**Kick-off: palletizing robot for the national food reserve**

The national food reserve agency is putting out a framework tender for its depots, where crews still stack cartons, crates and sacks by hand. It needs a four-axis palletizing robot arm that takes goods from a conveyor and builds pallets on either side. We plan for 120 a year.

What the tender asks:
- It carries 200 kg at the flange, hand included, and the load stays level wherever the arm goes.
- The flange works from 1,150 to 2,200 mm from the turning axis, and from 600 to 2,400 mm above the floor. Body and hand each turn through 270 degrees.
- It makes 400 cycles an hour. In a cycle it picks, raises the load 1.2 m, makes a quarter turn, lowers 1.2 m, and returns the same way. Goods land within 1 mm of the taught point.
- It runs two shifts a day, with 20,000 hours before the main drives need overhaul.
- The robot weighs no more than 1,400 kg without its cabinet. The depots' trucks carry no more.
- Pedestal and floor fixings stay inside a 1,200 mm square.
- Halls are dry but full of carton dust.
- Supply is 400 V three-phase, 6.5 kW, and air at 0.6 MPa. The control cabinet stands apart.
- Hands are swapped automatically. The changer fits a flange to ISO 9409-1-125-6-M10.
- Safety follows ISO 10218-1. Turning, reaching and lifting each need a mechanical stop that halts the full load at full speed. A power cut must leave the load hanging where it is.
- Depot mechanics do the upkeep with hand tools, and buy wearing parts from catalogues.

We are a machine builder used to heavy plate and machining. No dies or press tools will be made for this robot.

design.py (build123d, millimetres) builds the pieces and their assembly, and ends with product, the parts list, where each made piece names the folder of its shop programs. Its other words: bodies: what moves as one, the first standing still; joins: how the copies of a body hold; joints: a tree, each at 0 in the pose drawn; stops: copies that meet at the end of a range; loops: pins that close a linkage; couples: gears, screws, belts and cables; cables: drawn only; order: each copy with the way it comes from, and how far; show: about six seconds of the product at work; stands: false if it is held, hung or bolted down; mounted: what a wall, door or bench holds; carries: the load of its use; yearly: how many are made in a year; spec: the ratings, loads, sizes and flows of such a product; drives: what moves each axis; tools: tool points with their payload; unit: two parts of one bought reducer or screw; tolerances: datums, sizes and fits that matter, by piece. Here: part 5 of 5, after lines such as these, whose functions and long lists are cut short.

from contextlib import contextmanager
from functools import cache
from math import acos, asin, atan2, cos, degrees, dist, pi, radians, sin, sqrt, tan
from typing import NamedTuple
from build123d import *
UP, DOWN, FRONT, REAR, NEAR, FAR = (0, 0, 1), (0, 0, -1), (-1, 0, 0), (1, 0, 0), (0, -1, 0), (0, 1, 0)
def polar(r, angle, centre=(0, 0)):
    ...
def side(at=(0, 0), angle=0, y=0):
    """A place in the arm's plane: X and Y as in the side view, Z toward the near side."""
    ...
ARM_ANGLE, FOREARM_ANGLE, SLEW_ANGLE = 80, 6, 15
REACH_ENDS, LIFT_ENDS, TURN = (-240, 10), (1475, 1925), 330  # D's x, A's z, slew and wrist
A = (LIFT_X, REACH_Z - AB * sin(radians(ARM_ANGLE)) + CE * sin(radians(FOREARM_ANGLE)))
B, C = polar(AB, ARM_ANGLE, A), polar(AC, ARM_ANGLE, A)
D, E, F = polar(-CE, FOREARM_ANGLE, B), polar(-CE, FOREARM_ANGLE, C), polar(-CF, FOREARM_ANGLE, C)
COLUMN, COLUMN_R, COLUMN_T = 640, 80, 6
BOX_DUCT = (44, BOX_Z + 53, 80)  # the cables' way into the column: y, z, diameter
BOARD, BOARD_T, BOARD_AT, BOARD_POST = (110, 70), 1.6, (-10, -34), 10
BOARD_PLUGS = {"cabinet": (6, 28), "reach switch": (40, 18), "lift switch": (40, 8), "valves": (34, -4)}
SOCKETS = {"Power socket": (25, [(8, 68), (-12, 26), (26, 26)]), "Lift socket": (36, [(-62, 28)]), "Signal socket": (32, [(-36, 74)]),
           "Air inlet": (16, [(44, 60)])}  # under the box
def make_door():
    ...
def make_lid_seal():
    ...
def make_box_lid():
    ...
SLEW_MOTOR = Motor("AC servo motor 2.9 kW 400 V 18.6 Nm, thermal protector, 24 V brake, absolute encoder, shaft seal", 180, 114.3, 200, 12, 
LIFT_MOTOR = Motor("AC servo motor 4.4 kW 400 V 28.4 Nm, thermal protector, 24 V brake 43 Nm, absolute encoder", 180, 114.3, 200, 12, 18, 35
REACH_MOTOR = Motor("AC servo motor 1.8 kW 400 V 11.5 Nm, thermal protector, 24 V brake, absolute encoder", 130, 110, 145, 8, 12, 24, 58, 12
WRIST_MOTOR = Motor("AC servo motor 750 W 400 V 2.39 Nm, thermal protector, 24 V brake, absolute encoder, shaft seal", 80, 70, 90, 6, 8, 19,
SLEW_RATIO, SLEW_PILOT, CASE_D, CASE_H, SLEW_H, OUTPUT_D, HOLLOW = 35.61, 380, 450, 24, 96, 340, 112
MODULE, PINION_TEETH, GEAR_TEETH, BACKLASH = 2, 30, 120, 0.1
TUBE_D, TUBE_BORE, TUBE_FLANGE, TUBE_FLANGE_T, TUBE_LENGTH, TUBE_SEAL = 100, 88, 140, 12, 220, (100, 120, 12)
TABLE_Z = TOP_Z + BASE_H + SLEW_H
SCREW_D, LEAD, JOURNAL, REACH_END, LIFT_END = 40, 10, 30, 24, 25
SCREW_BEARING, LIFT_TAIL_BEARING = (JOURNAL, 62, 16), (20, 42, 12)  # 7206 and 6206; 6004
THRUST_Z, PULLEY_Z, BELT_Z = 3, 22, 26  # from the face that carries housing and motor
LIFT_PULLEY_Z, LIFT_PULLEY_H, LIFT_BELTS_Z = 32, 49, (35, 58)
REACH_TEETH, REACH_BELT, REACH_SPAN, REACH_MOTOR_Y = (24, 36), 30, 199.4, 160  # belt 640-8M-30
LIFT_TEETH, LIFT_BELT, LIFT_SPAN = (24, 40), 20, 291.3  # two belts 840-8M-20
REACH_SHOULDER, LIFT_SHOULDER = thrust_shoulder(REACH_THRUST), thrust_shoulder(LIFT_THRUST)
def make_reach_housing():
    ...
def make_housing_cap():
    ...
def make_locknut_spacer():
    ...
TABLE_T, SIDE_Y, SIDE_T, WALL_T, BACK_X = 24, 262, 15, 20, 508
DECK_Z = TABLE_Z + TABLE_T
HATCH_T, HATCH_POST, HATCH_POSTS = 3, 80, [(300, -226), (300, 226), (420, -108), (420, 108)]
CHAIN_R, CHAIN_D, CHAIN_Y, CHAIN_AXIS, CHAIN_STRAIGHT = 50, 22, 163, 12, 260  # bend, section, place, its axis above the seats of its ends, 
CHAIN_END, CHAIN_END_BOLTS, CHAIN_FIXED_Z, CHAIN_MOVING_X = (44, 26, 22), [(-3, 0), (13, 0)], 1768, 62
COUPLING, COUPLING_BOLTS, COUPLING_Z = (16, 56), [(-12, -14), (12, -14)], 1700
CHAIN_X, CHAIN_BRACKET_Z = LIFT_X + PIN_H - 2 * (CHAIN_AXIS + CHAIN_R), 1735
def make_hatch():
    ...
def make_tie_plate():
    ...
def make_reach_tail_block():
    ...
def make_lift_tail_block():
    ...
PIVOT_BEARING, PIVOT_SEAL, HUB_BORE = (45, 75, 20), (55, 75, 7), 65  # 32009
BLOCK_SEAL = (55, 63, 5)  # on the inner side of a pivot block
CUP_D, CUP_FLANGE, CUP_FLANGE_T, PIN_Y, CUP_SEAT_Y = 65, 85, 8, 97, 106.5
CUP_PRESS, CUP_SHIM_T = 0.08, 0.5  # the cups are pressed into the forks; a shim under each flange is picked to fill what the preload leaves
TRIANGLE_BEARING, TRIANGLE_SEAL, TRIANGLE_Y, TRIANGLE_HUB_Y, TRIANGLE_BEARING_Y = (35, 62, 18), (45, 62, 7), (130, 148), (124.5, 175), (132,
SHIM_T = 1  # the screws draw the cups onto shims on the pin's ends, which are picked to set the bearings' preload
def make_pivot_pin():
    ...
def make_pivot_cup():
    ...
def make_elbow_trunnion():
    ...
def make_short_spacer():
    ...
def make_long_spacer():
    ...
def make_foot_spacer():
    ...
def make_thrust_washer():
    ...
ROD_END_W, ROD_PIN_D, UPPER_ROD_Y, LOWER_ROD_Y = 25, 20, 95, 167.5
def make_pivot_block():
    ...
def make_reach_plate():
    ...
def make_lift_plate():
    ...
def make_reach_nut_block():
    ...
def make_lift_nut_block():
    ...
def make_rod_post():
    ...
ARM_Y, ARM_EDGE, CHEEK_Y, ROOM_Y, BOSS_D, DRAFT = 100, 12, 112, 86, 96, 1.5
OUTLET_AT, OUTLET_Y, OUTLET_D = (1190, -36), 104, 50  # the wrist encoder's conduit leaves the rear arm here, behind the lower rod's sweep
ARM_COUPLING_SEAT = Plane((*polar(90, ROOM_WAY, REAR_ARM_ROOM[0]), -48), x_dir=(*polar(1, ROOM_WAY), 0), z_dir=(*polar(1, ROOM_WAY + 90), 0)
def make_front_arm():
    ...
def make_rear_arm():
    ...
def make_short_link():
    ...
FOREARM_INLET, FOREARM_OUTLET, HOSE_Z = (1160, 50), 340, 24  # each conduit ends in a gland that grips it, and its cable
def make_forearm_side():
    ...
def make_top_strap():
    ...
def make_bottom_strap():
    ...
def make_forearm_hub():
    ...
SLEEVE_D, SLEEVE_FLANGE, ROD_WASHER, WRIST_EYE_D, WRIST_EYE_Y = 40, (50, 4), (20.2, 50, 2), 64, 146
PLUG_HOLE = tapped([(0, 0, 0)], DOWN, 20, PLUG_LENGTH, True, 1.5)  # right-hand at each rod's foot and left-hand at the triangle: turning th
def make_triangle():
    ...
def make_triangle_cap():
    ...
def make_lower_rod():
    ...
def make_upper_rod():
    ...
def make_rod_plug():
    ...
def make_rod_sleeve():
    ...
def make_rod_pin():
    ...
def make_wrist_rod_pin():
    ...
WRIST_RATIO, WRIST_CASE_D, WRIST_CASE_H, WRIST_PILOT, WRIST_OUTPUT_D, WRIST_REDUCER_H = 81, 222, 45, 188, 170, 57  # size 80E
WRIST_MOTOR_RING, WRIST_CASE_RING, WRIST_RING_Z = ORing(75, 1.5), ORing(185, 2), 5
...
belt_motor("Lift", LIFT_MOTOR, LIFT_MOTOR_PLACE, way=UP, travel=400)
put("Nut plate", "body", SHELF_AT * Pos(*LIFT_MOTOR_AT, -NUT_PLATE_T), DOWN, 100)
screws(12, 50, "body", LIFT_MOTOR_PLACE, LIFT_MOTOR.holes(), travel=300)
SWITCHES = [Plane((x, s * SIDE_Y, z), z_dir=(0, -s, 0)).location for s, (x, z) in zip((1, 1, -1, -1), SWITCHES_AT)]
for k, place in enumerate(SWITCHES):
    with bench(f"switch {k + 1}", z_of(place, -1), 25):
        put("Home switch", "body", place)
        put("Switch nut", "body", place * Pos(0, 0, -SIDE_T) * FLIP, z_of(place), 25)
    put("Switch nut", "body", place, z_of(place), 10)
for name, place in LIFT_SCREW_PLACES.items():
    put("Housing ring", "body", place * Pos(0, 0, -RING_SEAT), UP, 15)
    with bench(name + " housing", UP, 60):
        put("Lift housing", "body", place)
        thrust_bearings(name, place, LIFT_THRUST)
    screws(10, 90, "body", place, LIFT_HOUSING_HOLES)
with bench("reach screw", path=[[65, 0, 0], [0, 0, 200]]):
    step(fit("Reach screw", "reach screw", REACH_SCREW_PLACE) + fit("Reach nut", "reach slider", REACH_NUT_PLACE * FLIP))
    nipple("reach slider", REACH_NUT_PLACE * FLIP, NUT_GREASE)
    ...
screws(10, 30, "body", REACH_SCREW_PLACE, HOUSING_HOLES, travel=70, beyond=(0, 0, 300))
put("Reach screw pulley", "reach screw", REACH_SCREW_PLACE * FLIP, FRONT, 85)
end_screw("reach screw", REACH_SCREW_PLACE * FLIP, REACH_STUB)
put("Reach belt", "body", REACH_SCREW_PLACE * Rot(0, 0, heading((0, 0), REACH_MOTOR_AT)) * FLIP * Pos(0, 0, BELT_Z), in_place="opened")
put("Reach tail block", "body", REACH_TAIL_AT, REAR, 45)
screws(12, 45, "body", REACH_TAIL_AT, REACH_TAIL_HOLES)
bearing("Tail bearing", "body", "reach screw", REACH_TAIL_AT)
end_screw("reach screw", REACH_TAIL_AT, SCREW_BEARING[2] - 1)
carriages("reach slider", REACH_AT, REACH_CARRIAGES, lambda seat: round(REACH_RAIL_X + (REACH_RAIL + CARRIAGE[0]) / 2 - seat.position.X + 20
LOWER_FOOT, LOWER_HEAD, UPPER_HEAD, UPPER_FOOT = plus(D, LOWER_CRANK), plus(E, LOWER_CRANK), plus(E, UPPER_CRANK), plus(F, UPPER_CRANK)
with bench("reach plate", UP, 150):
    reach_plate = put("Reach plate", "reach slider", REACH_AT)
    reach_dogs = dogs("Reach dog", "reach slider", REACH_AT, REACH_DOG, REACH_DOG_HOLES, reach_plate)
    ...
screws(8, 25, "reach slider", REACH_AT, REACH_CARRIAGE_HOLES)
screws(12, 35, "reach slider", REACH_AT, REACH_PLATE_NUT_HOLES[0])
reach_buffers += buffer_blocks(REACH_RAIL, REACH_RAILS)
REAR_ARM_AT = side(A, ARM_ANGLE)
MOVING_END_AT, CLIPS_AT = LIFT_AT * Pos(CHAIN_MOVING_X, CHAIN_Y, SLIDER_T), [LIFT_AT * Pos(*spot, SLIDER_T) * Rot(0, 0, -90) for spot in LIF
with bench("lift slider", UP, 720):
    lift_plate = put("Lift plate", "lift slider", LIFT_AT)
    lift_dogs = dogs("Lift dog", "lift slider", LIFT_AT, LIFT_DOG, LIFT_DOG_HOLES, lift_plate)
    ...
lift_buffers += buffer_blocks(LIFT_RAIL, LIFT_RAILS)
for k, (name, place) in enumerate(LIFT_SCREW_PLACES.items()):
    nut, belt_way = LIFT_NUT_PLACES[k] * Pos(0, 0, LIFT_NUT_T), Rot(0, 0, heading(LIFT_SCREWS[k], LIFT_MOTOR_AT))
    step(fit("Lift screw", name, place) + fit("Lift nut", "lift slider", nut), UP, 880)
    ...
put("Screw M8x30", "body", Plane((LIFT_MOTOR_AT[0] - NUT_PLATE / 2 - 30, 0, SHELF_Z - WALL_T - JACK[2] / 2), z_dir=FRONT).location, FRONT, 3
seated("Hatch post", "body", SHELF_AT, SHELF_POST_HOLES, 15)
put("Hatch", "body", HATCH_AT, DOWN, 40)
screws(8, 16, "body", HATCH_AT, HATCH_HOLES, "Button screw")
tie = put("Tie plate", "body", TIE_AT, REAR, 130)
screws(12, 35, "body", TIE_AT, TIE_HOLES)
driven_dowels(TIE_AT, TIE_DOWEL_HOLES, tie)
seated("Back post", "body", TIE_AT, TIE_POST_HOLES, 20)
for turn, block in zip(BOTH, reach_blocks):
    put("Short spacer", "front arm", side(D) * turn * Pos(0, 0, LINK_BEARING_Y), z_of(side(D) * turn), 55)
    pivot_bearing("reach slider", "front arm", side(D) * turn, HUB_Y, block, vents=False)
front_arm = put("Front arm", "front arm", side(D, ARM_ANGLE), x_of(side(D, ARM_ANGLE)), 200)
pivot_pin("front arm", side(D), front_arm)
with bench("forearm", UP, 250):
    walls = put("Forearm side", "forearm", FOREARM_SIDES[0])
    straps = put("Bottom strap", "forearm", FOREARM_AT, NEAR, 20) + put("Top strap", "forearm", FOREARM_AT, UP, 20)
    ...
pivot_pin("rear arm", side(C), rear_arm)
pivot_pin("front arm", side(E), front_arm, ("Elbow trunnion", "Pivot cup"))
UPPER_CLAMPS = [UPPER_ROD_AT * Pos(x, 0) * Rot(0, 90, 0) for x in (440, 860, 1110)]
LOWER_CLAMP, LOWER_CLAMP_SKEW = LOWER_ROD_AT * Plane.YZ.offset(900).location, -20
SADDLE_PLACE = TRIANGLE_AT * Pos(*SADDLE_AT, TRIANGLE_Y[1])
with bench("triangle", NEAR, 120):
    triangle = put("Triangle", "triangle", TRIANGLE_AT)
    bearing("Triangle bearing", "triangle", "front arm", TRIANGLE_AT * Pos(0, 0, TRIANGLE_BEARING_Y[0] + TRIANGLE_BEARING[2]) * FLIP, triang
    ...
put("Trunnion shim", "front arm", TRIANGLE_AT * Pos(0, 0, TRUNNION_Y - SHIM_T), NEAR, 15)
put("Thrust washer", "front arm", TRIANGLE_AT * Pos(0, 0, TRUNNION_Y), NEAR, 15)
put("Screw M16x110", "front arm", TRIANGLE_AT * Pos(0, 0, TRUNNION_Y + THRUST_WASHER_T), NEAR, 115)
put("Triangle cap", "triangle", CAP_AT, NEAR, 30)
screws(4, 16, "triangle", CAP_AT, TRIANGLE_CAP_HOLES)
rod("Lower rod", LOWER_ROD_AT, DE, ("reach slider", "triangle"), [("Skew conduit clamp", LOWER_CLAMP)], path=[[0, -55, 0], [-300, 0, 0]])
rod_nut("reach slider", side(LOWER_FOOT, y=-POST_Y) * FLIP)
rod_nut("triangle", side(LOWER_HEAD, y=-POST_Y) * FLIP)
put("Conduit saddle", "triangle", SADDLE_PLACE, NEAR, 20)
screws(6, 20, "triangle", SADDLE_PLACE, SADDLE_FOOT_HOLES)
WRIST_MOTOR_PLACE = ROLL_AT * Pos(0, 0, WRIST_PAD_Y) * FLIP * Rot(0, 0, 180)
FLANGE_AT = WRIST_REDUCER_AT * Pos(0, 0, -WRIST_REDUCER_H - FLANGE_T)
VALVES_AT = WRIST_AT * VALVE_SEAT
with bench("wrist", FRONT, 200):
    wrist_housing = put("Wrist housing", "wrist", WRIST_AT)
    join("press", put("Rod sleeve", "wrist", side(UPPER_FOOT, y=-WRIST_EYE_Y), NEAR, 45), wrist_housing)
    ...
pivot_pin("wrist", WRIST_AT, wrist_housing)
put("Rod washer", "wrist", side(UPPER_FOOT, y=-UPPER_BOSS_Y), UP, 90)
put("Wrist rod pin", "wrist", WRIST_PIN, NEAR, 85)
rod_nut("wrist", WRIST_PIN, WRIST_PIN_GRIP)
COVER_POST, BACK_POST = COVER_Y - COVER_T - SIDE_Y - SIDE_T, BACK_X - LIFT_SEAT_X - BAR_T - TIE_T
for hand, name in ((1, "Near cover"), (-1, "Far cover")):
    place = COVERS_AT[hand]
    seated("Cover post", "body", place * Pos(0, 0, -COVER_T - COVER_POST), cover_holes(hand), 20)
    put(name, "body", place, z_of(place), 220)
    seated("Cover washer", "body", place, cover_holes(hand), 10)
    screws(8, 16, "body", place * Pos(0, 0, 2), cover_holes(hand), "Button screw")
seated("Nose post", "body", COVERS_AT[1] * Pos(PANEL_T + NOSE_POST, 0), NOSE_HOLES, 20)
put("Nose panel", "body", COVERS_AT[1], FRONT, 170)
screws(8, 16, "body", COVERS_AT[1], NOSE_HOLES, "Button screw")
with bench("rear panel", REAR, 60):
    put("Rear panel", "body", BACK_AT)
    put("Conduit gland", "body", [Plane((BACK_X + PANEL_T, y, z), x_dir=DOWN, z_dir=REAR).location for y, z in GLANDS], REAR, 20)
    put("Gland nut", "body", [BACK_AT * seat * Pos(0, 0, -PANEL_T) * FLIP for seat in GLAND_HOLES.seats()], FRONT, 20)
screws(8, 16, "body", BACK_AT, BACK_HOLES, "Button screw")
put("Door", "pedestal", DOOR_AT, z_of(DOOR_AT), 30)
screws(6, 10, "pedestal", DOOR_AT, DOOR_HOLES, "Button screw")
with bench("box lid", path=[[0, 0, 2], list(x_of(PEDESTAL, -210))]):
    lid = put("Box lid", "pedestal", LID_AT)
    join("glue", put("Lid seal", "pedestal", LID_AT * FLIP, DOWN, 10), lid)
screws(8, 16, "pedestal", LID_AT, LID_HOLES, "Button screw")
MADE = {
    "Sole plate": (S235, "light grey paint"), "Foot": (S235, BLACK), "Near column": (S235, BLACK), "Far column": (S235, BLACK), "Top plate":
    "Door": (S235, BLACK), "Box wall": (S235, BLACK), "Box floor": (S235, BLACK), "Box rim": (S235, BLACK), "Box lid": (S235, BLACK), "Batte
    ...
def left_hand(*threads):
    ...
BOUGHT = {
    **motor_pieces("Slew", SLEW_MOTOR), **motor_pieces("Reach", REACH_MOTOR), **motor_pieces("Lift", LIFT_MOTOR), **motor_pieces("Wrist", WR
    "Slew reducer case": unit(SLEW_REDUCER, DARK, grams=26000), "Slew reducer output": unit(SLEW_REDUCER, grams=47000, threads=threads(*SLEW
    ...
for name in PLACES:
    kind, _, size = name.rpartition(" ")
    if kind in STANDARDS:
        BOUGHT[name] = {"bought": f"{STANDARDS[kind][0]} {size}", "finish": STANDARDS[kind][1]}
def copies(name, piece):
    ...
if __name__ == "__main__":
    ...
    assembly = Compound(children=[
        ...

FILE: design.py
        *copies("Thrust bearing inner ring", make_inner_ring(SCREW_BEARING)),  # Thrust bearing inner ring
        *copies("Housing cap", make_housing_cap()),  # Housing cap
        *copies("Reach screw", make_ball_screw(REACH_TAIL, REACH_STUB, REACH_END, REACH_SHOULDER, PULLEY_Z, SCREW_BEARING)),  # Reach screw
        *copies("Reach nut", make_ball_nut()),  # Reach nut
        *copies("Reach nut block", make_reach_nut_block()),  # Reach nut block
        *copies("Reach housing", make_reach_housing()),  # Reach housing
        *copies("Locknut", make_locknut()),  # Locknut
        *copies("Locknut spacer", make_locknut_spacer()),  # Locknut spacer
        *copies("Reach screw pulley", make_pulley(REACH_TEETH[1], REACH_END, PULLEY_Z, REACH_STUB, REACH_BELT, False)),  # Reach screw pulley
        *copies("Reach belt", make_belt(REACH_TEETH, REACH_SPAN, REACH_BELT)),  # Reach belt
        *copies("Reach tail block", make_reach_tail_block()),  # Reach tail block
        *copies("Tail bearing outer ring", make_outer_ring(SCREW_BEARING)),  # Tail bearing outer ring
        *copies("Tail bearing inner ring", make_inner_ring(SCREW_BEARING)),  # Tail bearing inner ring
        *copies("Carriage", make_carriage(1)),  # Carriage
        *copies("Left carriage", make_carriage(-1)),  # Left carriage
        *copies("Reach plate", make_reach_plate()),  # Reach plate
        *copies("Rod post", make_rod_post()),  # Rod post
        *copies("Rod pin", make_rod_pin()),  # Rod pin
        *copies("Pivot block", make_pivot_block()),  # Pivot block
        *copies("Block seal", make_seal(BLOCK_SEAL)),  # Block seal
        *copies("Lift plate", make_lift_plate()),  # Lift plate
        *copies("Foot spacer", make_foot_spacer()),  # Foot spacer
        *copies("Pivot bearing outer ring", make_outer_ring(PIVOT_BEARING)),  # Pivot bearing outer ring
        *copies("Pivot bearing inner ring", make_inner_ring(PIVOT_BEARING)),  # Pivot bearing inner ring
        *copies("Pivot seal", make_seal(PIVOT_SEAL)),  # Pivot seal
        *copies("Rear arm", make_rear_arm()),  # Rear arm
        *copies("Arm gland", make_gland(32, HOSE_D)),  # Arm gland
        *copies("Short link", make_short_link()),  # Short link
        *copies("Long spacer", make_long_spacer()),  # Long spacer
        *copies("Pivot pin", make_pivot_pin()),  # Pivot pin
        *copies("Pivot shim", make_ring(35, 44.9, SHIM_T)),  # Pivot shim
        *copies("Cup shim", make_ring(CUP_D + 0.2, CUP_FLANGE, CUP_SHIM_T)),  # Cup shim
        *copies("Pivot cup", make_pivot_cup()),  # Pivot cup
        *copies("Lift nut block", make_lift_nut_block()),  # Lift nut block
        *copies("Lift screw", make_ball_screw(LIFT_TAIL, LIFT_STUB, LIFT_END, LIFT_SHOULDER, LIFT_PULLEY_Z, LIFT_TAIL_BEARING)),  # Lift screw
        *copies("Lift nut", make_ball_nut()),  # Lift nut
        *copies("Key 8x7x40", make_key(25)),  # Key 8x7x40
        *copies("Lift screw pulley", make_pulley(LIFT_TEETH[1], LIFT_END, 0, LIFT_PULLEY_H - 1, LIFT_BELT, True, LIFT_BELTS_Z[0] - LIFT_PULLEY_Z)),  # Lift screw pulley
        *copies("Lift belt", make_belt(LIFT_TEETH, LIFT_SPAN, LIFT_BELT)),  # Lift belt
        *copies("Hatch", make_hatch()),  # Hatch
        *copies("Hatch post", make_post(8, HATCH_POST, 12, 13)),  # Hatch post
        *copies("Lift tail block", make_lift_tail_block()),  # Lift tail block
        *copies("Lift tail bearing outer ring", make_outer_ring(LIFT_TAIL_BEARING)),  # Lift tail bearing outer ring
        *copies("Lift tail bearing inner ring", make_inner_ring(LIFT_TAIL_BEARING)),  # Lift tail bearing inner ring
        *copies("Tail washer", make_ring(9, 26, 4)),  # Tail washer
        *copies("Tie plate", make_tie_plate()),  # Tie plate
        *copies("Back post", make_post(8, BACK_POST, 10, 17)),  # Back post
        *copies("Short spacer", make_short_spacer()),  # Short spacer
        *copies("Front arm", make_front_arm()),  # Front arm
        *copies("Forearm side", make_forearm_side()),  # Forearm side
        *copies("Bottom strap", make_bottom_strap()),  # Bottom strap
        *copies("Top strap", make_top_strap()),  # Top strap
        *copies("Forearm hub", make_forearm_hub()),  # Forearm hub
        *copies("Wide gland", make_gland(32, CONDUIT_D)),  # Wide gland
        *copies("Hose elbow", make_elbow_gland(25, HOSE_D, HOSE_BEND, HOSE_TAIL)),  # Hose elbow
        *copies("Hose gland", make_gland(25, HOSE_D)),  # Hose gland
        *copies("Elbow trunnion", make_elbow_trunnion()),  # Elbow trunnion
        *copies("Triangle", make_triangle()),  # Triangle
        *copies("Triangle bearing outer ring", make_outer_ring(TRIANGLE_BEARING)),  # Triangle bearing outer ring
        *copies("Triangle bearing inner ring", make_inner_ring(TRIANGLE_BEARING)),  # Triangle bearing inner ring
        *copies("Triangle seal", make_seal(TRIANGLE_SEAL)),  # Triangle seal
        *copies("Rod sleeve", make_rod_sleeve()),  # Rod sleeve
        *copies("Rod washer", make_ring(*ROD_WASHER)),  # Rod washer
        *copies("Wrist rod pin", make_wrist_rod_pin()),  # Wrist rod pin
        *copies("Upper rod", make_upper_rod()),  # Upper rod
        *copies("Upper rod plug", make_rod_plug()),  # Upper rod plug
        *copies("Upper rod left plug", make_rod_plug()),  # Upper rod left plug
        *copies("Conduit clamp", make_conduit_clamp()),  # Conduit clamp
        *copies("Rod end", make_rod_end()),  # Rod end
        *copies("Rod end ball", make_rod_ball()),  # Rod end ball
        *copies("Rod locknut", make_nut(20, FLATS[20], 10)),  # Rod locknut
        *copies("Left rod end", make_rod_end()),  # Left rod end
        *copies("Left rod end ball", make_rod_ball()),  # Left rod end ball
        *copies("Left rod locknut", make_nut(20, FLATS[20], 10)),  # Left rod locknut
        *copies("Rod pin nut", make_nut(16, FLATS[16], 8)),  # Rod pin nut
        *copies("Trunnion shim", make_ring(25, 34.9, SHIM_T)),  # Trunnion shim
        *copies("Thrust washer", make_thrust_washer()),  # Thrust washer
        *copies("Triangle cap", make_triangle_cap()),  # Triangle cap
        *copies("Lower rod", make_lower_rod()),  # Lower rod
        *copies("Lower rod plug", make_rod_plug()),  # Lower rod plug
        *copies("Lower rod left plug", make_rod_plug()),  # Lower rod left plug
        *copies("Skew conduit clamp", make_conduit_clamp(LOWER_CLAMP_SKEW)),  # Skew conduit clamp
        *copies("Conduit saddle", make_conduit_saddle()),  # Conduit saddle
        *copies("Wrist housing", make_wrist_housing()),  # Wrist housing
        *copies("Wrist motor O-ring", make_o_ring(WRIST_MOTOR_RING)),  # Wrist motor O-ring
        *copies("Wrist motor", make_stator(WRIST_MOTOR)),  # Wrist motor
        *copies("Wrist brake", make_brake(WRIST_MOTOR)),  # Wrist brake
        *copies("Wrist encoder", make_encoder(WRIST_MOTOR)),  # Wrist encoder
        *copies("Wrist rotor", make_rotor(WRIST_MOTOR)),  # Wrist rotor
        *copies("Key 6x6x22", make_key(19)),  # Key 6x6x22
        *copies("Wrist reducer input", make_wrist_input()),  # Wrist reducer input
        *copies("Wrist reducer case", make_wrist_case()),  # Wrist reducer case
        *copies("Wrist reducer output", make_wrist_output()),  # Wrist reducer output
        *copies("Wrist case O-ring", make_o_ring(WRIST_CASE_RING)),  # Wrist case O-ring
        *copies("Tool flange", make_tool_flange()),  # Tool flange
        *copies("Tool changer", make_changer()),  # Tool changer
        *copies("Changer contacts", make_changer_contacts()),  # Changer contacts
        *copies("Hose bracket", make_hose_bracket()),  # Hose bracket
        *copies("Gland plate", make_gland_plate()),  # Gland plate
        *copies("Valve island", make_valve_island()),  # Valve island
        *copies("Valve coils", make_valve_coils()),  # Valve coils
        *copies("Cover post", make_post(8, COVER_POST, 10, 17)),  # Cover post
        *copies("Near cover", make_near_cover()),  # Near cover
        *copies("Cover washer", make_ring(*LARGE_WASHER)),  # Cover washer
        *copies("Far cover", make_far_cover()),  # Far cover
        *copies("Nose post", make_post(8, NOSE_POST, 12, 17)),  # Nose post
        *copies("Nose panel", make_nose_panel()),  # Nose panel
        *copies("Rear panel", make_rear_panel()),  # Rear panel
        *copies("Conduit gland", make_elbow_gland(40, CONDUIT_D, GLAND_BEND, GLAND_TAIL)),  # Conduit gland
        *copies("Gland nut", make_nut(40, 50, 7)),  # Gland nut
        *copies("Door", make_door()),  # Door
        *copies("Box lid", make_box_lid()),  # Box lid
        *copies("Lid seal", make_lid_seal()),  # Lid seal
        *copies("Bolt M20x45", make_hex_bolt(20, 45)),  # Bolt M20x45
        *copies("Button screw M4x8", make_button_screw(4, 8)),  # Button screw M4x8
        *copies("Button screw M6x10", make_button_screw(6, 10)),  # Button screw M6x10
        *copies("Button screw M8x16", make_button_screw(8, 16)),  # Button screw M8x16
        *copies("Screw M3x6", make_screw(3, 6)),  # Screw M3x6
        *copies("Screw M4x10", make_screw(4, 10)),  # Screw M4x10
        *copies("Screw M4x16", make_screw(4, 16)),  # Screw M4x16
        *copies("Screw M5x40", make_screw(5, 40)),  # Screw M5x40
        *copies("Screw M6x10", make_screw(6, 10)),  # Screw M6x10
        *copies("Screw M6x16", make_screw(6, 16)),  # Screw M6x16
        *copies("Screw M6x20", make_screw(6, 20)),  # Screw M6x20
        *copies("Screw M6x25", make_screw(6, 25)),  # Screw M6x25
        *copies("Screw M8x16", make_screw(8, 16)),  # Screw M8x16
        *copies("Screw M8x20", make_screw(8, 20)),  # Screw M8x20
        *copies("Screw M8x25", make_screw(8, 25)),  # Screw M8x25
        *copies("Screw M8x30", make_screw(8, 30)),  # Screw M8x30
        *copies("Screw M8x40", make_screw(8, 40)),  # Screw M8x40
        *copies("Screw M8x45", make_screw(8, 45)),  # Screw M8x45
        *copies("Screw M8x65", make_screw(8, 65)),  # Screw M8x65
        *copies("Screw M10x25", make_screw(10, 25)),  # Screw M10x25
        *copies("Screw M10x30", make_screw(10, 30)),  # Screw M10x30

        *copies("Screw M10x35", make_screw(10, 35)),  # Screw M10x35
        *copies("Screw M10x40", make_screw(10, 40)),  # Screw M10x40
        *copies("Screw M10x90", make_screw(10, 90)),  # Screw M10x90
        *copies("Screw M12x35", make_screw(12, 35)),  # Screw M12x35
        *copies("Screw M12x45", make_screw(12, 45)),  # Screw M12x45
        *copies("Screw M12x50", make_screw(12, 50)),  # Screw M12x50
        *copies("Screw M16x35", make_screw(16, 35)),  # Screw M16x35
        *copies("Screw M16x40", make_screw(16, 40)),  # Screw M16x40
        *copies("Screw M16x45", make_screw(16, 45)),  # Screw M16x45
        *copies("Screw M16x50", make_screw(16, 50)),  # Screw M16x50
        *copies("Screw M16x100", make_screw(16, 100)),  # Screw M16x100
        *copies("Screw M16x110", make_screw(16, 110)),  # Screw M16x110
    ])


def hinge(name, on_body, moves, point, axis=FAR, **more):
    return {"name": name, "type": "hinge", "on": on_body, "moves": moves, "at": list(point), "axis": list(axis), **more}


def pin_at(pin, y=0):
    return [round(pin[0], 4), y, round(pin[1], 4)]


REACH_RANGE = [round(D[0] - x, 3) for x in REACH_ENDS[::-1]]
LIFT_RANGE = [round(z - A[1], 3) for z in LIFT_ENDS]


# ---------------------------------------------------------------- cables

def station(body, place, point=(0, 0, 0), way=UP):
    """A point that a cable passes, and its heading there, both in the place's own axes."""
    return body, (place * Pos(*point)).position, (place * Pos(*way)).position - place.position


def loose(body, *points):
    return [(body, Vector(point), None) for point in points]


def cable(d, finish, *stations):
    points = [point for _, point, _ in stations]
    through = []
    for k, (body, point, way) in enumerate(stations):
        if way is None:
            way = (point - points[k - 1]).normalized() + (points[k + 1] - point).normalized()
        through.append([body, [round(v, 1) for v in point], [round(v, 3) for v in way.normalized()]])
    return {"d": d, "finish": finish, "through": through}


def socket(name, k=0, angle=0, r=0):
    return station("pedestal", BOX_AT, (*polar(r, angle, SOCKETS[name][1][k]), 10))


def lug(k, body, way=UP):
    return station(body, PLACES["Earth lug"][k], LUG_WIRE, way)


def board_plug(name, way=UP):
    return station("pedestal", BOARD_PLACE, (*BOARD_PLUGS[name], BOARD_T), way)


def duct(lane):
    x, y = lane_at(lane)
    return station("pedestal", PEDESTAL, (-COLUMN / 2, BOX_DUCT[0] + y, BOX_DUCT[1] - x), REAR)


def up_the_column(lane):
    """A loop that hangs in the column and takes the twist, then the cable tube."""
    x, y = lane_at(lane)
    return [duct(lane), station("pedestal", PEDESTAL, (-210 - x, y + 15, 840), DOWN), station("pedestal", PEDESTAL, (-105, y + 8, 620 - x), REAR),
            station("pedestal", PEDESTAL, (x, y, 760)), station("body", PEDESTAL, (x, y, TABLE_Z - TUBE_LENGTH)), station("body", PEDESTAL, (x, y, TABLE_Z + TUBE_FLANGE_T))]


def rising(lane, finish, start, *stations):
    """A cable from the junction box, up its lane, and on through the body."""
    return cable(LANES[lane], finish, start, *up_the_column(lane), *stations)


def changer_line(k, d, start, end):
    """One of the three hoses and the signal lead that hang side by side from the valve island. Their loop before the changer pays out as the wrist turns."""
    y = 9 * k - 45
    loop = [(*polar(CHANGER_LOOP, angle, (-1640, 2530)), y + angle / 9) for angle in (0, -90, -180, -270, -360)]
    return cable(d, CONDUIT, *start, *loose("wrist", (-1475 + y, -120 - y, 2960), (-1570, -130 - y, 2800), (-1585, y, 2640)),
                 *loose("flange", *[(x, y, z) for x, z, y in loop]), *end)


def round_the_side(k):
    """The cables for the back leave through the near side plate's window and run outside it, one above the other, clear of screws and belts."""
    z = DECK_Z + 98 + 15 * k
    return [station("body", Pos(), (-40 - 8 * k, -110, z - 15), (-0.5, -1, 0.25)), station("body", Pos(), (-100 - 6 * k, -SIDE_Y, z), NEAR),
            station("body", Pos(), (-40, -CHANNEL_Y, z + 8), REAR), station("body", Pos(), (200, -CHANNEL_Y, z + 70), REAR), station("body", Pos(), (405, -CHANNEL_Y, z + 70), REAR),
            station("body", Pos(), (RISER_X, 45 - CHANNEL_Y, z + 75), FAR)]


def plug(body, place, spec, k):
    return station(body, place, spec.plugs()[k], NEAR)


def switch_link(k, way, *points):
    """It puts a slider's second limit switch in series with the first."""
    return cable(5, CONDUIT, station("body", SWITCHES[k], (0, 0, -SWITCH_BACK), DOWN), *[station("body", Pos(), p, way) for p in points], station("body", SWITCHES[k + 1], (0, 0, -SWITCH_BACK)))


def into_gland(k):
    return [station("body", PLACES["Conduit gland"][k], (0, 0, z)) for z in (-12, GLAND_NECK)]


def from_gland(k):
    return station("body", PLACES["Conduit gland"][k], (GLAND_BEND, 0, GLAND_NECK + GLAND_BEND), REAR)


def gland(body, place, z, way):
    return station(body, place, (0, 0, z), way)


def ends_in(body, place):
    """A conduit's last stretch, straight into its gland."""
    return [gland(body, place, z, DOWN) for z in (GLAND_LENGTH, GLAND_NECK)]


def along(body, place, x, axis=CHAIN_AXIS, way=REAR):
    """A point on the cable's line through a chain end, coupling or clip."""
    return station(body, place, (x, 0, axis), way)


def wrist_hose(k, *slack):
    """From its elbow on the forearm to the gland plate."""
    return [*[along("forearm", OUTLETS[k], x, GLAND_NECK + HOSE_BEND) for x in (HOSE_BEND, HOSE_BEND + HOSE_TAIL)], *slack, *ends_in("wrist", PLACES["Hose gland"][k])]


def through_forearm(k, *hose):
    y = HOSE_Z * (1 - 2 * k)
    return [*loose("forearm", (-180, y, 2895), (-800, y, 2815)), gland("forearm", OUTLETS[k], -GLAND_STUD, UP), gland("forearm", OUTLETS[k], GLAND_NECK, UP), *hose,
            gland("wrist", PLACES["Hose gland"][k], -GLAND_STUD, DOWN)]


def dress_pack(k, body_loop, elbow_loop, high_loop):
    """A conduit from the rear panel along both levelling rods to its gland above the valve island."""
    return [from_gland(k), *loose("body", *body_loop), station("lower rod", LOWER_CLAMP * Pos(0, CLAMP_HOLES[k]) * Rot(0, LOWER_CLAMP_SKEW, 0)),
            *loose("triangle", *elbow_loop), station("triangle", SADDLE_PLACE, (0, *SADDLE_HOLES[k]), FRONT),
            *[station("upper rod", place, (0, CLAMP_HOLES[k], 0), DOWN) for place in UPPER_CLAMPS[::-1]],
            *loose("wrist", *high_loop), *ends_in("wrist", PLACES["Wide gland"][k + 1])]


def to_the_valves(k):
    return [gland("wrist", PLACES["Wide gland"][k + 1], -GLAND_STUD, DOWN), station("wrist", VALVES_AT, (-VALVES[0] / 2, HOSE_Z * (2 * k - 1), VALVES[2] * 0.7), (1, 0, -0.7))]


CHANNEL_Y, RISER_X, CHANGER_LOOP = 302, 455, 55
# The conduits hang in slack loops behind the body and on the near cover, which the arm draws out at full reach.
AIR_CONDUIT = dress_pack(0, [(546, -110, 1650), (546, -175, 1615), (546, -235, 1690), (538, -280, 1880), (462, -348, 1965), (330, -352, 1910), (175, -350, 1842), (14, -350, 1933), (-53, -345, 2116), (20, -240, 2420)],
                         [(375, -215, 2890), (285, -205, 3010)], [(-1240, -60, 3080), (-1420, -20, 3250), (-1545, -24, 3335), (-1605, -24, 3210)])
VALVE_CONDUIT = dress_pack(1, [(548, -55, 1610), (556, -160, 1550), (560, -255, 1640), (545, -312, 1825), (468, -350, 1900), (290, -348, 1755), (70, -348, 1795), (-67, -350, 1985), (-105, -340, 2200), (5, -275, 2420)],
                           [(378, -248, 2890), (285, -237, 3010)], [(-1235, -45, 3110), (-1415, 14, 3265), (-1545, 24, 3350), (-1605, 24, 3220)])
FAR_CONDUIT = [from_gland(2), *loose("body", (548, 150, 1580), (548, 305, 1450), (430, 362, 1350), (230, 358, 1290), (40, 358, 1370), (-50, 356, 1620), (-70, 350, 1930)),
               *loose("front arm", (-92, 335, 2170), (-107, 285, 2370)), *loose("forearm", (-96, 250, 2600), (-96, 215, 2840)), *ends_in("forearm", INLETS[1])]
# The elbow's loop pays out over the lower rod and its conduits as the elbow opens
ELBOW_CONDUIT = [*[station("rear arm", REAR_ARM_AT, (*OUTLET_AT, OUTLET_Y + z)) for z in (GLAND_NECK, GLAND_LENGTH)], *loose("rear arm", (402, -200, 2650), (325, -255, 2560)),
                 *loose("forearm", (190, -280, 2570), (70, -255, 2705), (-55, -195, 2880)), *ends_in("forearm", INLETS[0])]
WRIST_POWER_HOSE = wrist_hose(0, *loose("forearm", (-1085, 40, 2920)), *loose("wrist", (-1210, 65, 2962), (-1335, 38, 2900)))
WRIST_SIGNAL_HOSE = wrist_hose(1, *loose("forearm", (-1085, -16, 2920)), *loose("wrist", (-1210, 5, 2966), (-1335, -14, 2900)))
CHAIN_TOP = (CHAIN_STRAIGHT + CHAIN_END[0] + CHAIN_FIXED_Z + A[1] + CHAIN_MOVING_X) / 2
CHAIN_MIDDLE = CHAIN_X + CHAIN_AXIS + CHAIN_R
CHAIN = [along("body", FIXED_END_AT, CHAIN_END[0] / 2),
         *[station("body", side((CHAIN_MIDDLE, CHAIN_TOP), angle, CHAIN_Y), (CHAIN_R, 0, 0), NEAR) for angle in (180, 90, 0)],
         along("lift slider", MOVING_END_AT, CHAIN_END[0] / 2, way=FRONT)]
# Under pin A the cable hangs in a slack bow between the two pivot blocks, which takes the rear arm's swing.
UNDER_THE_PIN = [along("lift slider", MOVING_END_AT, -CHAIN_END[0] / 2, way=FRONT), *loose("lift slider", (259, 152, A[1] - 45)),
                 *[along("lift slider", place, x, CLIP_AXIS) for place in CLIPS_AT for x in (-6, 6)], station("lift slider", Pos(), (228, -18, A[1] - 85), FRONT),
                 *loose("lift slider", (150, -8, A[1] - 60), (122, 5, A[1] + 10)), *loose("rear arm", at(REAR_ARM_AT, 85, 5, -30))]
POWER, SIGNAL, EARTH, AIR, CONDUIT, HOSE = "orange rubber", "green rubber", "yellow plastic", "blue plastic", "black rubber", "grey plastic"

# The cabinet (400 V three-phase, 6.5 kW, 16 A; left out) holds the four servo drivers, the brake outputs and the stop circuit:
# its stop buttons and the fence's gate open two contactors before the drivers and drop the 24 V of the brakes.
# Four power sockets, fused in the cabinet: each cable has three phases, earth for the motor's frame, and a brake pair (24 V, 1 A).
#   On 30 A sockets: slew 2.9 kW, 28 A peak, 4 x 2.5; reach 1.8 kW, 20 A peak, 4 x 1.5; wrist 750 W, 8 A peak, 4 x 0.75. On a 70 A socket: lift 4.4 kW, 40 A peak, 4 x 4.
# Signal socket: four encoder cables (5 V 0.2 A from the drivers, a data pair, and 3.6 V from the battery board), 24 V 2 A to the board, four outputs and seven inputs.
# Battery board: 24 V through its 0.5 A fuse to the limit switches (two in series for each slider; the front and the lower one give the zero),
#   to the wrist's five sensors (10 mA each) and to a service lamp under the lid;
#   the cabinet's four outputs pass it, with a diode each, to the valve island (4 x 40 mA). The cell has a resistor and a diode against shorts and charging.
# The lead to the valve island has 11 cores: four valves, 24 V, 0 V, and back to the cabinet's inputs air pressure, changer locked, tool present, hand closed and load present.
#   The last four come through the changer's lead. So does the release valve's current, by way of a switch on the hand that closes only in its stand.
# Earth: the cabinet's 6 mm2 wire ends on its own screw under the box. Inside, one wire bonds the lift's socket, and one of 6 mm2 the body, past the slew bearings.
# Air inlet: 0.6 MPa to the valve island; one hose releases the changer, which locks without air, and two pass through it to the hand.
CABLES = [
    cable(12, POWER, socket("Power socket", 0), duct(1), *loose("pedestal", at(PEDESTAL, -230, 110, 940)), plug("pedestal", SLEW_MOTOR_PLACE, SLEW_MOTOR, 0)),
    cable(7, SIGNAL, socket("Signal socket", 0, 90, 8), *loose("pedestal", at(BOX_AT, 15, 58, 56)), duct(3), *loose("pedestal", at(PEDESTAL, -230, 120, 880)), plug("pedestal", SLEW_MOTOR_PLACE, SLEW_MOTOR, 1)),
    rising(0, POWER, socket("Power socket", 2), *loose("body", (-25, 60, 1350), (-90, 150, 1322), (-150, 185, 1296)),
           station("body", Pos(), (-208, 170, 1288), (-1, -0.3, 0)), plug("body", REACH_MOTOR_PLACE, REACH_MOTOR, 0)),
    rising(2, SIGNAL, socket("Signal socket", 0, 180, 8), *loose("body", (-20, 85, 1370), (-110, 150, 1335), (-165, 160, 1318)), plug("body", REACH_MOTOR_PLACE, REACH_MOTOR, 1)),
    rising(11, POWER, socket("Lift socket"), *round_the_side(0), *loose("body", (445, -185, 1510)), plug("body", LIFT_MOTOR_PLACE, LIFT_MOTOR, 0)),
    rising(7, SIGNAL, socket("Signal socket", 0, 270, 8), *round_the_side(1), *loose("body", (465, -190, 1530), (420, -140, 1583)), plug("body", LIFT_MOTOR_PLACE, LIFT_MOTOR, 1)),
    rising(10, POWER, socket("Power socket", 1), *round_the_side(2), *loose("body", (478, -180, 1560), (478, -135, 1670), (482, -20, 1700), (470, 70, 1745)), *into_gland(2), *FAR_CONDUIT,
          gland("forearm", INLETS[1], -GLAND_STUD, DOWN), *through_forearm(0, *WRIST_POWER_HOSE),
          *loose("wrist", (-1483, 52, 2858), (-1458, 92, 2828), (-1415, 92, 2806)), plug("wrist", WRIST_MOTOR_PLACE, WRIST_MOTOR, 0)),
    # The wrist's encoder cable has three lengths, coupled on the chain's bracket and in the rear arm; the middle one, which flexes, is renewed by itself.
    rising(8, SIGNAL, socket("Signal socket", 0, 0, 8), *loose("body", (60, 50, 1345), (125, 125, 1365), (142, 150, 1480)), along("body", BODY_COUPLING_AT, -COUPLING[1] / 2)),
    cable(ENCODER_D, SIGNAL, along("body", BODY_COUPLING_AT, COUPLING[1] / 2), *CHAIN, *UNDER_THE_PIN, along("rear arm", REAR_ARM_AT * ARM_COUPLING_SEAT, -COUPLING[1] / 2)),
    cable(CHAIN_D, "black plastic", *CHAIN),
    cable(ENCODER_D, SIGNAL, along("rear arm", REAR_ARM_AT * ARM_COUPLING_SEAT, COUPLING[1] / 2), station("rear arm", REAR_ARM_AT, (300, -46, -48), REAR),
          station("rear arm", REAR_ARM_AT, (1100, 0, 20), REAR), station("rear arm", REAR_ARM_AT, (*OUTLET_AT, ROOM_Y)), *ELBOW_CONDUIT,
          gland("forearm", INLETS[0], -GLAND_STUD, DOWN), *through_forearm(1, *WRIST_SIGNAL_HOSE),
          *loose("wrist", (-1480, 2, 2884), (-1472, 55, 2888), (-1445, 84, 2868), (-1408, 76, 2840)), plug("wrist", WRIST_MOTOR_PLACE, WRIST_MOTOR, 1)),
    cable(6, CONDUIT, socket("Signal socket"), *loose("pedestal", at(BOX_AT, 5, 12, 55)), board_plug("cabinet", DOWN)),
    rising(4, CONDUIT, board_plug("reach switch"), *loose("body", (-50, 110, 1340), (-110, 268, 1420), (-220, 298, 1490), (-335, 308, 1590)), station("body", SWITCHES[0], (0, 0, -SWITCH_BACK))),
    rising(6, CONDUIT, board_plug("lift switch"), *loose("body", (-60, -120, 1350), (-160, -245, 1378), (-120, -296, 1368), (100, -302, 1375), (245, -310, 1392)), station("body", SWITCHES[2], (0, 0, -SWITCH_BACK))),
    switch_link(0, REAR, (-343, 311, 1624), (65, 311, 1624)), switch_link(2, UP, (300, -311, 1415), (300, -311, 2045)),
    cable(5, EARTH, socket("Lift socket", 0, 270, 11), *loose("pedestal", at(BOX_AT, -55, 10, 38), at(BOX_AT, 55, 8, 46)), lug(0, "pedestal", DOWN)),
    rising(MIDDLE, EARTH, lug(1, "pedestal"), *loose("body", (-10, -60, 1340), (-25, -175, 1335)), lug(2, "body", DOWN)),
    rising(9, CONDUIT, board_plug("valves"), *round_the_side(3), *loose("body", (465, -200, 1600), (470, -140, 1715), (470, -45, 1765)), *into_gland(1), *VALVE_CONDUIT, *to_the_valves(1)),
    rising(5, AIR, socket("Air inlet"), *round_the_side(4), *loose("body", (460, -215, 1640), (460, -135, 1765)), *into_gland(0), *AIR_CONDUIT, *to_the_valves(0)),
    *[cable(CONDUIT_D, CONDUIT, *way) for way in (AIR_CONDUIT, VALVE_CONDUIT, FAR_CONDUIT)],
    cable(HOSE_D, CONDUIT, *ELBOW_CONDUIT),
    *[cable(HOSE_D, HOSE, *way) for way in (WRIST_POWER_HOSE, WRIST_SIGNAL_HOSE)],
    *[changer_line(k, 6 if k else 8, [station("wrist", VALVES_AT, (*VALVE_PORTS[port], VALVE_PORT_Z))], [station("flange", FLANGE_AT * CHANGER_PORTS[k], way=DOWN)])
      for k, port in enumerate((2, 4, 5))],
    changer_line(3, 6, [station("wrist", VALVES_AT, (30, -VALVES[1] / 2, VALVES[2] / 2), NEAR)], [*loose("flange", (-1560, 70, 2500)), station("flange", FLANGE_AT * CONTACTS_PLUG, way=DOWN)]),
]

PIECES = {name: {"folder": name.lower().replace(" ", "_"), "material": material, "finish": finish} for name, (material, finish) in MADE.items()}
for name in ("Lower rod plug", "Upper rod plug"):
    PIECES[name] |= {"folder": "rod_plug", "threads": PLUG_HOLE.threads()}
for name in ("Lower rod left plug", "Upper rod left plug"):
    PIECES[name] |= {"folder": "left_rod_plug", "threads": left_hand(*PLUG_HOLE.threads())}

# The frame's dowel holes are reamed through both pieces at assembly; the pieces are marked, and stay a set.
REAMED_TOGETHER = [*[["Side plate", name] for name in ("Reach bar", "Lift bar", "Turntable", "Front wall", "Shelf", "Cross bar")], ["Tie plate", "Lift bar"], ["Turntable", "Wall rib"]]

product = {
    "name": "Four-axis pantograph palletizing robot, 200 kg",
    "yearly": 120,
    "pieces": {**PIECES, **BOUGHT},
    "bodies": BODIES,
    "joins": JOINS,
    "tolerances": {"together": REAMED_TOGETHER},
    "joints": [
        hinge("slew", "pedestal", "body", (0, 0, TABLE_Z), UP, range=[-TURN / 2 - SLEW_ANGLE, TURN / 2 - SLEW_ANGLE]),
        {"name": "reach", "type": "slide", "on": "body", "moves": "reach slider", "at": at(REACH_AT, 0, 0, 0), "axis": list(FRONT), "range": REACH_RANGE},
        {"name": "lift", "type": "slide", "on": "body", "moves": "lift slider", "at": at(LIFT_AT, 0, 0, 0), "axis": list(UP), "range": LIFT_RANGE},
        hinge("shoulder", "reach slider", "front arm", pin_at(D)),
        hinge("elbow", "front arm", "forearm", pin_at(E)),
        hinge("wrist pitch", "forearm", "wrist", pin_at(F)),
        hinge("wrist", "wrist", "flange", at(FLANGE_AT, 0, 0, FLANGE_T), UP, range=[-TURN / 2, TURN / 2]),
        hinge("rear arm foot", "lift slider", "rear arm", pin_at(A)),
        hinge("short link", "front arm", "short link", pin_at(D)),
        hinge("triangle", "front arm", "triangle", pin_at(E, -TRIANGLE_Y[1])),
        hinge("lower rod", "reach slider", "lower rod", pin_at(LOWER_FOOT, -LOWER_ROD_Y)),
        hinge("upper rod", "triangle", "upper rod", pin_at(UPPER_HEAD, -UPPER_ROD_Y)),
        hinge("centre gear", "pedestal", "centre gear", at(REDUCER_AT, 0, 0, 0), UP),
        hinge("slew rotor", "pedestal", "slew rotor", at(SLEW_MOTOR_PLACE, 0, 0, 0), UP),
        hinge("reach screw", "body", "reach screw", at(REACH_SCREW_PLACE, 0, 0, 20), FRONT),
        hinge("reach rotor", "body", "reach rotor", at(REACH_MOTOR_PLACE, 0, 0, 0), FRONT),
        *[hinge(name, "body", name, at(place, 0, 0, 20), UP) for name, place in LIFT_SCREW_PLACES.items()],
        hinge("lift rotor", "body", "lift rotor", at(LIFT_MOTOR_PLACE, 0, 0, 0), UP),
        hinge("wrist rotor", "wrist", "wrist rotor", at(WRIST_MOTOR_PLACE, 0, 0, 0), UP),
    ],
    "loops": [{"between": ["rear arm", "forearm"], "at": pin_at(C), "axis": list(FAR)},
              {"between": ["short link", "rear arm"], "at": pin_at(B), "axis": list(FAR)},
              {"between": ["lower rod", "triangle"], "at": pin_at(LOWER_HEAD, -LOWER_ROD_Y), "axis": list(FAR)},
              {"between": ["upper rod", "wrist"], "at": pin_at(UPPER_FOOT, -UPPER_ROD_Y), "axis": list(FAR)}],

    "couples": [{"follows": "centre gear", "drive": "slew", "ratio": SLEW_RATIO, "between": ["Slew reducer input-1", "Slew reducer output-1"], "unit": True},
                {"follows": "slew rotor", "drive": "centre gear", "ratio": -GEAR_TEETH / PINION_TEETH, "between": ["Pinion-1", "Centre gear-1"]},
                {"follows": "reach screw", "drive": "reach", "ratio": -360 / LEAD, "between": ["Reach screw-1", "Reach nut-1"], "unit": True},
                {"follows": "reach rotor", "drive": "reach screw", "between": ["Reach motor pulley-1", "Reach screw pulley-1"], "belt": "Reach belt-1"},
                *[{"follows": name, "drive": "lift", "ratio": -360 / LEAD, "between": [f"Lift screw-{k}", f"Lift nut-{k}"], "unit": True} for k, name in enumerate(LIFT_SCREW_PLACES, 1)],
                *[{"follows": "lift rotor", "drive": name, "between": ["Lift motor pulley-1", f"Lift screw pulley-{k}"], "belt": f"Lift belt-{k}"} for k, name in enumerate(LIFT_SCREW_PLACES, 1)],
                {"follows": "wrist rotor", "drive": "wrist", "ratio": WRIST_RATIO, "between": ["Wrist reducer input-1", "Wrist reducer output-1"], "unit": True}],
    # Two buffers at each end of each slide; controller and limit switches brake just short of them
    "stops": [{"joint": "reach", "at": REACH_RANGE[1], "between": [reach_dogs[0], reach_buffers[0]]},
              {"joint": "reach", "at": REACH_RANGE[0], "between": [reach_dogs[1], reach_buffers[-1]]},
              {"joint": "lift", "at": LIFT_RANGE[0], "between": [lift_dogs[0], lift_buffers[0]]},
              {"joint": "lift", "at": LIFT_RANGE[1], "between": [lift_dogs[1], lift_buffers[-1]]}],
    # Motor torque x ratio x efficiency (0.8 in the reducers, 0.88 in belt and screw); the slides move the wrist 6 and 5 times as fast.
    # The lift's driver limits its motor to 52 N m; arm and payload turn that motor back with 14 N m, against a brake of 43.
    "drives": [{"joint": "slew", "by": ["Slew motor-1", "Slew rotor-1"], "rated": 2100, "peak": 5100, "speed": 126, "brake": True},
               {"joint": "reach", "by": ["Reach motor-1", "Reach rotor-1"], "rated": 9500, "peak": 23000, "speed": 333, "brake": True},
               {"joint": "lift", "by": ["Lift motor-1", "Lift rotor-1"], "rated": 26000, "peak": 48000, "speed": 300, "brake": True},
               {"joint": "wrist", "by": ["Wrist motor-1", "Wrist rotor-1"], "rated": 155, "peak": 460, "speed": 222, "brake": True}],
    "tools": [{"on": "Tool flange-1", "at": at(FLANGE_AT, 0, 0, 0), "payload_kg": 200}],
    "carries": [{"on": ["Tool changer-1"], "newtons": 1962}],
    "cables": CABLES,
    "order": ORDER,
    # One cycle: down to the conveyor, up, round to the pallet, out and down, and back.
    "show": [{"move": {"lift": 300, "reach": 40}, "seconds": 1.4}, {"move": {"lift": 60, "reach": -30}, "seconds": 1.2},
             {"move": {"slew": 100, "wrist": -100}, "seconds": 1.3}, {"move": {"reach": 160, "lift": 340, "wrist": -10}, "seconds": 1.3},
             {"move": {"reach": 0, "lift": 0}, "seconds": 1.5}, {"move": {"slew": 0, "wrist": 0}, "seconds": 1.2}],
    "stands": False,
    "mounted": soles + tabs,
    "spec": {"grams": 1150000, "volts": 400, "watts": 6500, "mates": [["Tool flange-1", "PCD 125"]]},
}
